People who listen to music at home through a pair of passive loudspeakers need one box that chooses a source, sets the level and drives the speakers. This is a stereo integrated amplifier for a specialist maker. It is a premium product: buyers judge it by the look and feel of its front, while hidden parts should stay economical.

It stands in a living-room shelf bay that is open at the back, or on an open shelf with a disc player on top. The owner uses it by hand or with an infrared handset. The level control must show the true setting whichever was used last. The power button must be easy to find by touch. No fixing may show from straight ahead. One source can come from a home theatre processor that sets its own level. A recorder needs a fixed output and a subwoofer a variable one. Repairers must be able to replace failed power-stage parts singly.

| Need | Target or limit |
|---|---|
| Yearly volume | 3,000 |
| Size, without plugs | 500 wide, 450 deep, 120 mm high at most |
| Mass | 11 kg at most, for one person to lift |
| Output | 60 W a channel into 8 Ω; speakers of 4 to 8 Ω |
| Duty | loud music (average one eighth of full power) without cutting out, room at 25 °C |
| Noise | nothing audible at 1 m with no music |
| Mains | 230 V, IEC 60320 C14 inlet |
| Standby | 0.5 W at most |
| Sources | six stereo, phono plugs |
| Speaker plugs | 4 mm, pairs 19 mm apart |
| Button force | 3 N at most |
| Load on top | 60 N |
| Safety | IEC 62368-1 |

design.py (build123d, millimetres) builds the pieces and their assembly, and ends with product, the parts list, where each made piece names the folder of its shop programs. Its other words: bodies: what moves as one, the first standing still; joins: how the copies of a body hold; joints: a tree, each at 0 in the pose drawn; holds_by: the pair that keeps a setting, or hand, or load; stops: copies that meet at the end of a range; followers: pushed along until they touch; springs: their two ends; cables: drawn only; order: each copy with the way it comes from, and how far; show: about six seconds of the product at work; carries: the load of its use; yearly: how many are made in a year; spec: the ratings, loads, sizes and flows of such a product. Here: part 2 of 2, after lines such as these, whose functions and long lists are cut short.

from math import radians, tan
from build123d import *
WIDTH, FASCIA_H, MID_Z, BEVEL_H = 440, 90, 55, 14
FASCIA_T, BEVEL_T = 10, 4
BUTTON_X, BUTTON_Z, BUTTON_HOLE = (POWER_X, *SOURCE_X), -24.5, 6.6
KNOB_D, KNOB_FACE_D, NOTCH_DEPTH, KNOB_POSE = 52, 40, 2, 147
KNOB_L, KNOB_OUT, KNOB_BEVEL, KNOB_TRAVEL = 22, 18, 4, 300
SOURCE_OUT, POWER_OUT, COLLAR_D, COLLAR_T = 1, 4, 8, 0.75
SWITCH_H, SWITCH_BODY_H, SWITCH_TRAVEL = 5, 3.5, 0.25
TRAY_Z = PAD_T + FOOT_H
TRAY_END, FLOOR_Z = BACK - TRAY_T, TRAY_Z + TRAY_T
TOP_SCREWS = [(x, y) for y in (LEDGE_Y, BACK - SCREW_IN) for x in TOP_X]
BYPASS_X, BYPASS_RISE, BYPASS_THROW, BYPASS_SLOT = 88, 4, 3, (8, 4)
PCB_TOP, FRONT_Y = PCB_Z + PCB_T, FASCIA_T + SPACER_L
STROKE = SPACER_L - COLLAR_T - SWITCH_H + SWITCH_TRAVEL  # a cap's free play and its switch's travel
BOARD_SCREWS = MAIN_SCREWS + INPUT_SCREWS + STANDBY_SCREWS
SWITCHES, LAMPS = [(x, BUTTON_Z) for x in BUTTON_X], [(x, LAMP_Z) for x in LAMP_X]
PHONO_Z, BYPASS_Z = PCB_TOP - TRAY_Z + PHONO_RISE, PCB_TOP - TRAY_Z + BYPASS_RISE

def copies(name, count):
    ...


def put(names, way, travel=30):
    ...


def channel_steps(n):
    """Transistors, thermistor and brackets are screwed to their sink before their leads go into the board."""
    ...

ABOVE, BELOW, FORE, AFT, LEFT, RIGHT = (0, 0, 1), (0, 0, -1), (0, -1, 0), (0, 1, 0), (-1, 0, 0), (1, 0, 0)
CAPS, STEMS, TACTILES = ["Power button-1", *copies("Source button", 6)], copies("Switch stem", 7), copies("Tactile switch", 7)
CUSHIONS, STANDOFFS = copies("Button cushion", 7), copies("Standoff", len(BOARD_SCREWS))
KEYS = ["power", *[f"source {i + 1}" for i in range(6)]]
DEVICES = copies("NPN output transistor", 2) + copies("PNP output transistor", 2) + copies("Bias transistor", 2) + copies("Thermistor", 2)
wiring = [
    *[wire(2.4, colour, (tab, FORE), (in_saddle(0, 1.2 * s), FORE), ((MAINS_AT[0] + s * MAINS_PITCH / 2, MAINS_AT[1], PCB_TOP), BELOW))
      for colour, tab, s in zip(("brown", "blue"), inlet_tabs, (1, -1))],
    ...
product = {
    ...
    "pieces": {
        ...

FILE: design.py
        "Wire saddle": {"bought": "self-adhesive wire saddle, 40 high", "material": "PA6 V0", "finish": "white plastic"},
        "Earth lug": {"bought": "ring terminal M4", "material": "copper", "finish": "tin"},
        "Spacer": {"bought": "spacer 6 x 3.2 x 6", "material": "brass C360", "finish": "brass"},
        "Standoff": {"bought": "STANDOFF M3x12"},
        "Clinch nut": {"bought": "CLINCH M4"},
        "Set screw": {"bought": "ISO4026 M4x10"},

        "Fascia screw": {"bought": "ISO4762 M3x6"},
        "Phono screw": {"bought": "TAPPING 2.9x9.5"},
        **{name: {"bought": "ISO7045 M3x6"} for name in ("Board screw", "Bracket screw")},
        "Inlet screw": {"bought": "ISO7045 M3x8"},
        **{name: {"bought": "ISO7045 M3x10"} for name in ("Bias screw", "Thermistor screw")},
        **{name: {"bought": "ISO7045 M3x12"} for name in ("Front board screw", "Output screw")},
        "Foot screw": {"bought": "ISO7045 M4x6"},
        "Sink screw": {"bought": "ISO7045 M4x8"},
        **{name: {"bought": "ISO7380 M3x6"} for name in ("Panel screw", "Side screw", "Top screw")},
        **{name: {"bought": "ISO4032 M4"} for name in ("Post nut", "Earth nut")},
    },
    "bodies": {"frame": ["Tray-1"], "knob": ["Knob-1", "Set screw-1", "Potentiometer shaft-1"], "bypass": ["Bypass slider-1"],
               **{key: [cap] for key, cap in zip(KEYS, CAPS)}, **{f"{key} switch": [stem] for key, stem in zip(KEYS, STEMS)}},
    "joins": [
        ["Badge-1", "Fascia-1", "glue"], ["Infrared window-1", "Fascia-1", "glue"], ["Potentiometer-1", "Volume board-1", "solder"],
        ["Bolt shield-1", "Cover-1", "glue"],
        *[[cushion, base, "glue"] for cushion, base in zip(CUSHIONS, TACTILES)],
        *[[pad, foot, "glue"] for pad, foot in zip(copies("Foot pad", 4), copies("Foot", 4))],
        *[[name, "Tray-1", "glue"] for name in copies("Wire saddle", 3)],
        *[[name, "Tray-1", "press"] for name in STANDOFFS + copies("Clinch nut", 4) + ["Earth stud-1"]],
        *[[name, "Front board-1", "solder"] for name in TACTILES + copies("LED", 8)],
        *[[name, "Main board-1", "solder"] for name in DEVICES],
        *[[name, "Input board-1", "solder"] for name in copies("Phono block", 4) + ["Bypass switch-1"]],
    ],
    "joints": [
        # The knob's stops and friction and the slider's detent lie inside their bought units
        {"name": "volume", "type": "hinge", "on": "frame", "moves": "knob", "at": (0, 0, MID_Z), "axis": AFT,
         "range": [KNOB_POSE - KNOB_TRAVEL / 2, KNOB_POSE + KNOB_TRAVEL / 2], "holds_by": ["Potentiometer shaft-1", "Potentiometer-1"]},
        {"name": "bypass", "type": "slide", "on": "frame", "moves": "bypass", "at": (BYPASS_X, TRAY_END, TRAY_Z + BYPASS_Z), "axis": RIGHT,
         "range": [0, BYPASS_THROW], "holds_by": ["Bypass slider-1", "Bypass switch-1"]},
        *[{"name": name, "type": "slide", "on": "frame", "moves": name, "at": (x, 0, MID_Z + BUTTON_Z), "axis": AFT, "range": [0, travel]}
          for key, x in zip(KEYS, BUTTON_X) for name, travel in ((key, STROKE), (f"{key} switch", SWITCH_TRAVEL))],
    ],
    # Each stem is returned by the dome inside its switch
    "followers": [{"joint": f"{key} switch", "between": [stem, cap], "toward": -1} for key, stem, cap in zip(KEYS, STEMS, CAPS)],
    # These springs are foam rings, drawn at their free thickness and so into the caps' collars
    "springs": [{"copy": cushion, "from": ["frame", (x, FRONT_Y - SWITCH_BODY_H, MID_Z + z)], "to": [key, (x, FASCIA_T + COLLAR_T, MID_Z + z)]}
                for cushion, key, (x, z) in zip(CUSHIONS, KEYS, SWITCHES)],
    "stops": [
        *[{"joint": key, "at": 0, "between": [cap, "Fascia-1"]} for key, cap in zip(KEYS, CAPS)],
        *[{"joint": f"{key} switch", "at": SWITCH_TRAVEL, "between": [stem, base]} for key, stem, base in zip(KEYS, STEMS, TACTILES)],
        *[{"joint": "bypass", "at": at, "between": ["Bypass slider-1", "Bypass switch-1"]} for at in (0, BYPASS_THROW)],
    ],
    "cables": wiring,
    "order": [
        {"put": ["Tray-1"]},
        put(STANDOFFS + ["Earth stud-1"], BELOW), put(copies("Clinch nut", 4), ABOVE),
        put(copies("Foot", 4), BELOW), put(copies("Foot screw", 4), BELOW), put(copies("Foot pad", 4), BELOW),
        put(["Transformer bolt-1"], BELOW, 80), put(["Boss nut-1"], ABOVE, 100),
        put(["Earth washer-1"], ABOVE), put(["Earth lug-1"], ABOVE), put(["Earth nut-1"], ABOVE),
        {"group": "front", "steps": [
            {"put": ["Fascia-1"]}, put(["Badge-1"], FORE), put(["Infrared window-1"], AFT), put(CAPS, AFT), put(copies("Spacer", 4), AFT),
            {"group": "controls", "steps": [{"put": ["Front board-1"]}, put(TACTILES + STEMS, FORE), put(copies("LED spacer", 8), FORE),
                                            put(copies("LED", 8), FORE), put(CUSHIONS, FORE)]},
            put(["@controls"], AFT), put(copies("Front board screw", 4), AFT),
            {"group": "volume", "steps": [{"put": ["Volume board-1"]}, put(["Potentiometer-1", "Potentiometer shaft-1"], ABOVE)]},
            put(["@volume"], AFT, 50), put(["Bush washer-1"], FORE), put(["Bush nut-1"], FORE)]},
        put(["@front"], FORE, 80), {"put": copies("Fascia screw", 6), "path": [(0, 25, 0), (0, 0, 100)]},
        put(["Knob-1"], FORE), put(["Set screw-1"], (Rot(0, -KNOB_POSE, 0) * Pos(BELOW)).position, 30),
        {"group": "amplifier", "steps": [{"put": ["Main board-1"]}, *channel_steps(1), *channel_steps(2)]},  # soldered once the brackets are tight
        put(["@amplifier"], ABOVE, 100),
        {"group": "inputs", "steps": [
            {"put": ["Input board-1"]}, put(copies("Phono block", 4), ABOVE), put(["Bypass switch-1", "Bypass slider-1"], ABOVE)]},
        put(["@inputs"], ABOVE, 100), put(["Standby board-1"], ABOVE, 100), put(copies("Board screw", len(BOARD_SCREWS)), ABOVE),
        put(copies("Sink screw", 4), BELOW),
        put(["Transformer mat-1"], ABOVE, 100), put(["Transformer-1"], ABOVE, 100), put(["Transformer mat-2"], ABOVE),
        put(["Dished washer-1"], ABOVE, 40), put(["Transformer nut-1"], ABOVE),
        {"group": "rear", "steps": [
            {"put": ["Rear panel-1"]}, put(["Mains inlet-1"], AFT, 40), put(copies("Inlet screw", 2), AFT),
            put(copies("Red binding post", 2) + copies("Black binding post", 2), AFT), put(copies("Post bush", 4), FORE),
            put(copies("Post washer", 4), FORE), put(copies("Post nut", 4), FORE)]},
        put(["@rear"], AFT, 50), put(copies("Panel screw", 7) + copies("Phono screw", 4), AFT),
        put(copies("Wire saddle", 3), ABOVE, 100),  # the cables are laid and the idle current is set at this point
        {"group": "lid", "steps": [{"put": ["Cover-1"]}, put(["Bolt shield-1"], BELOW)]},
        put(["@lid"], ABOVE, 100),
        put(copies("Side screw", 6)[:3], LEFT), put(copies("Side screw", 6)[3:], RIGHT), put(copies("Top screw", len(TOP_SCREWS)), ABOVE),
    ],
    "show": [{"move": {"power": STROKE}, "seconds": 0.5}, {"move": {"power": 0}, "light": True, "seconds": 0.5},
             {"move": {"source 1": STROKE}, "seconds": 0.5}, {"move": {"source 1": 0}, "seconds": 0.5},
             {"move": {"volume": 240}, "seconds": 2.5}, {"move": {"volume": 100}, "seconds": 1.5}],
    "carries": [{"on": ["Cover-1"], "newtons": 60}],  # a disc player stacked on top
    "spec": {"size": [440, 400, 100], "grams": 9300, "volts": 230, "watts": 320},
}
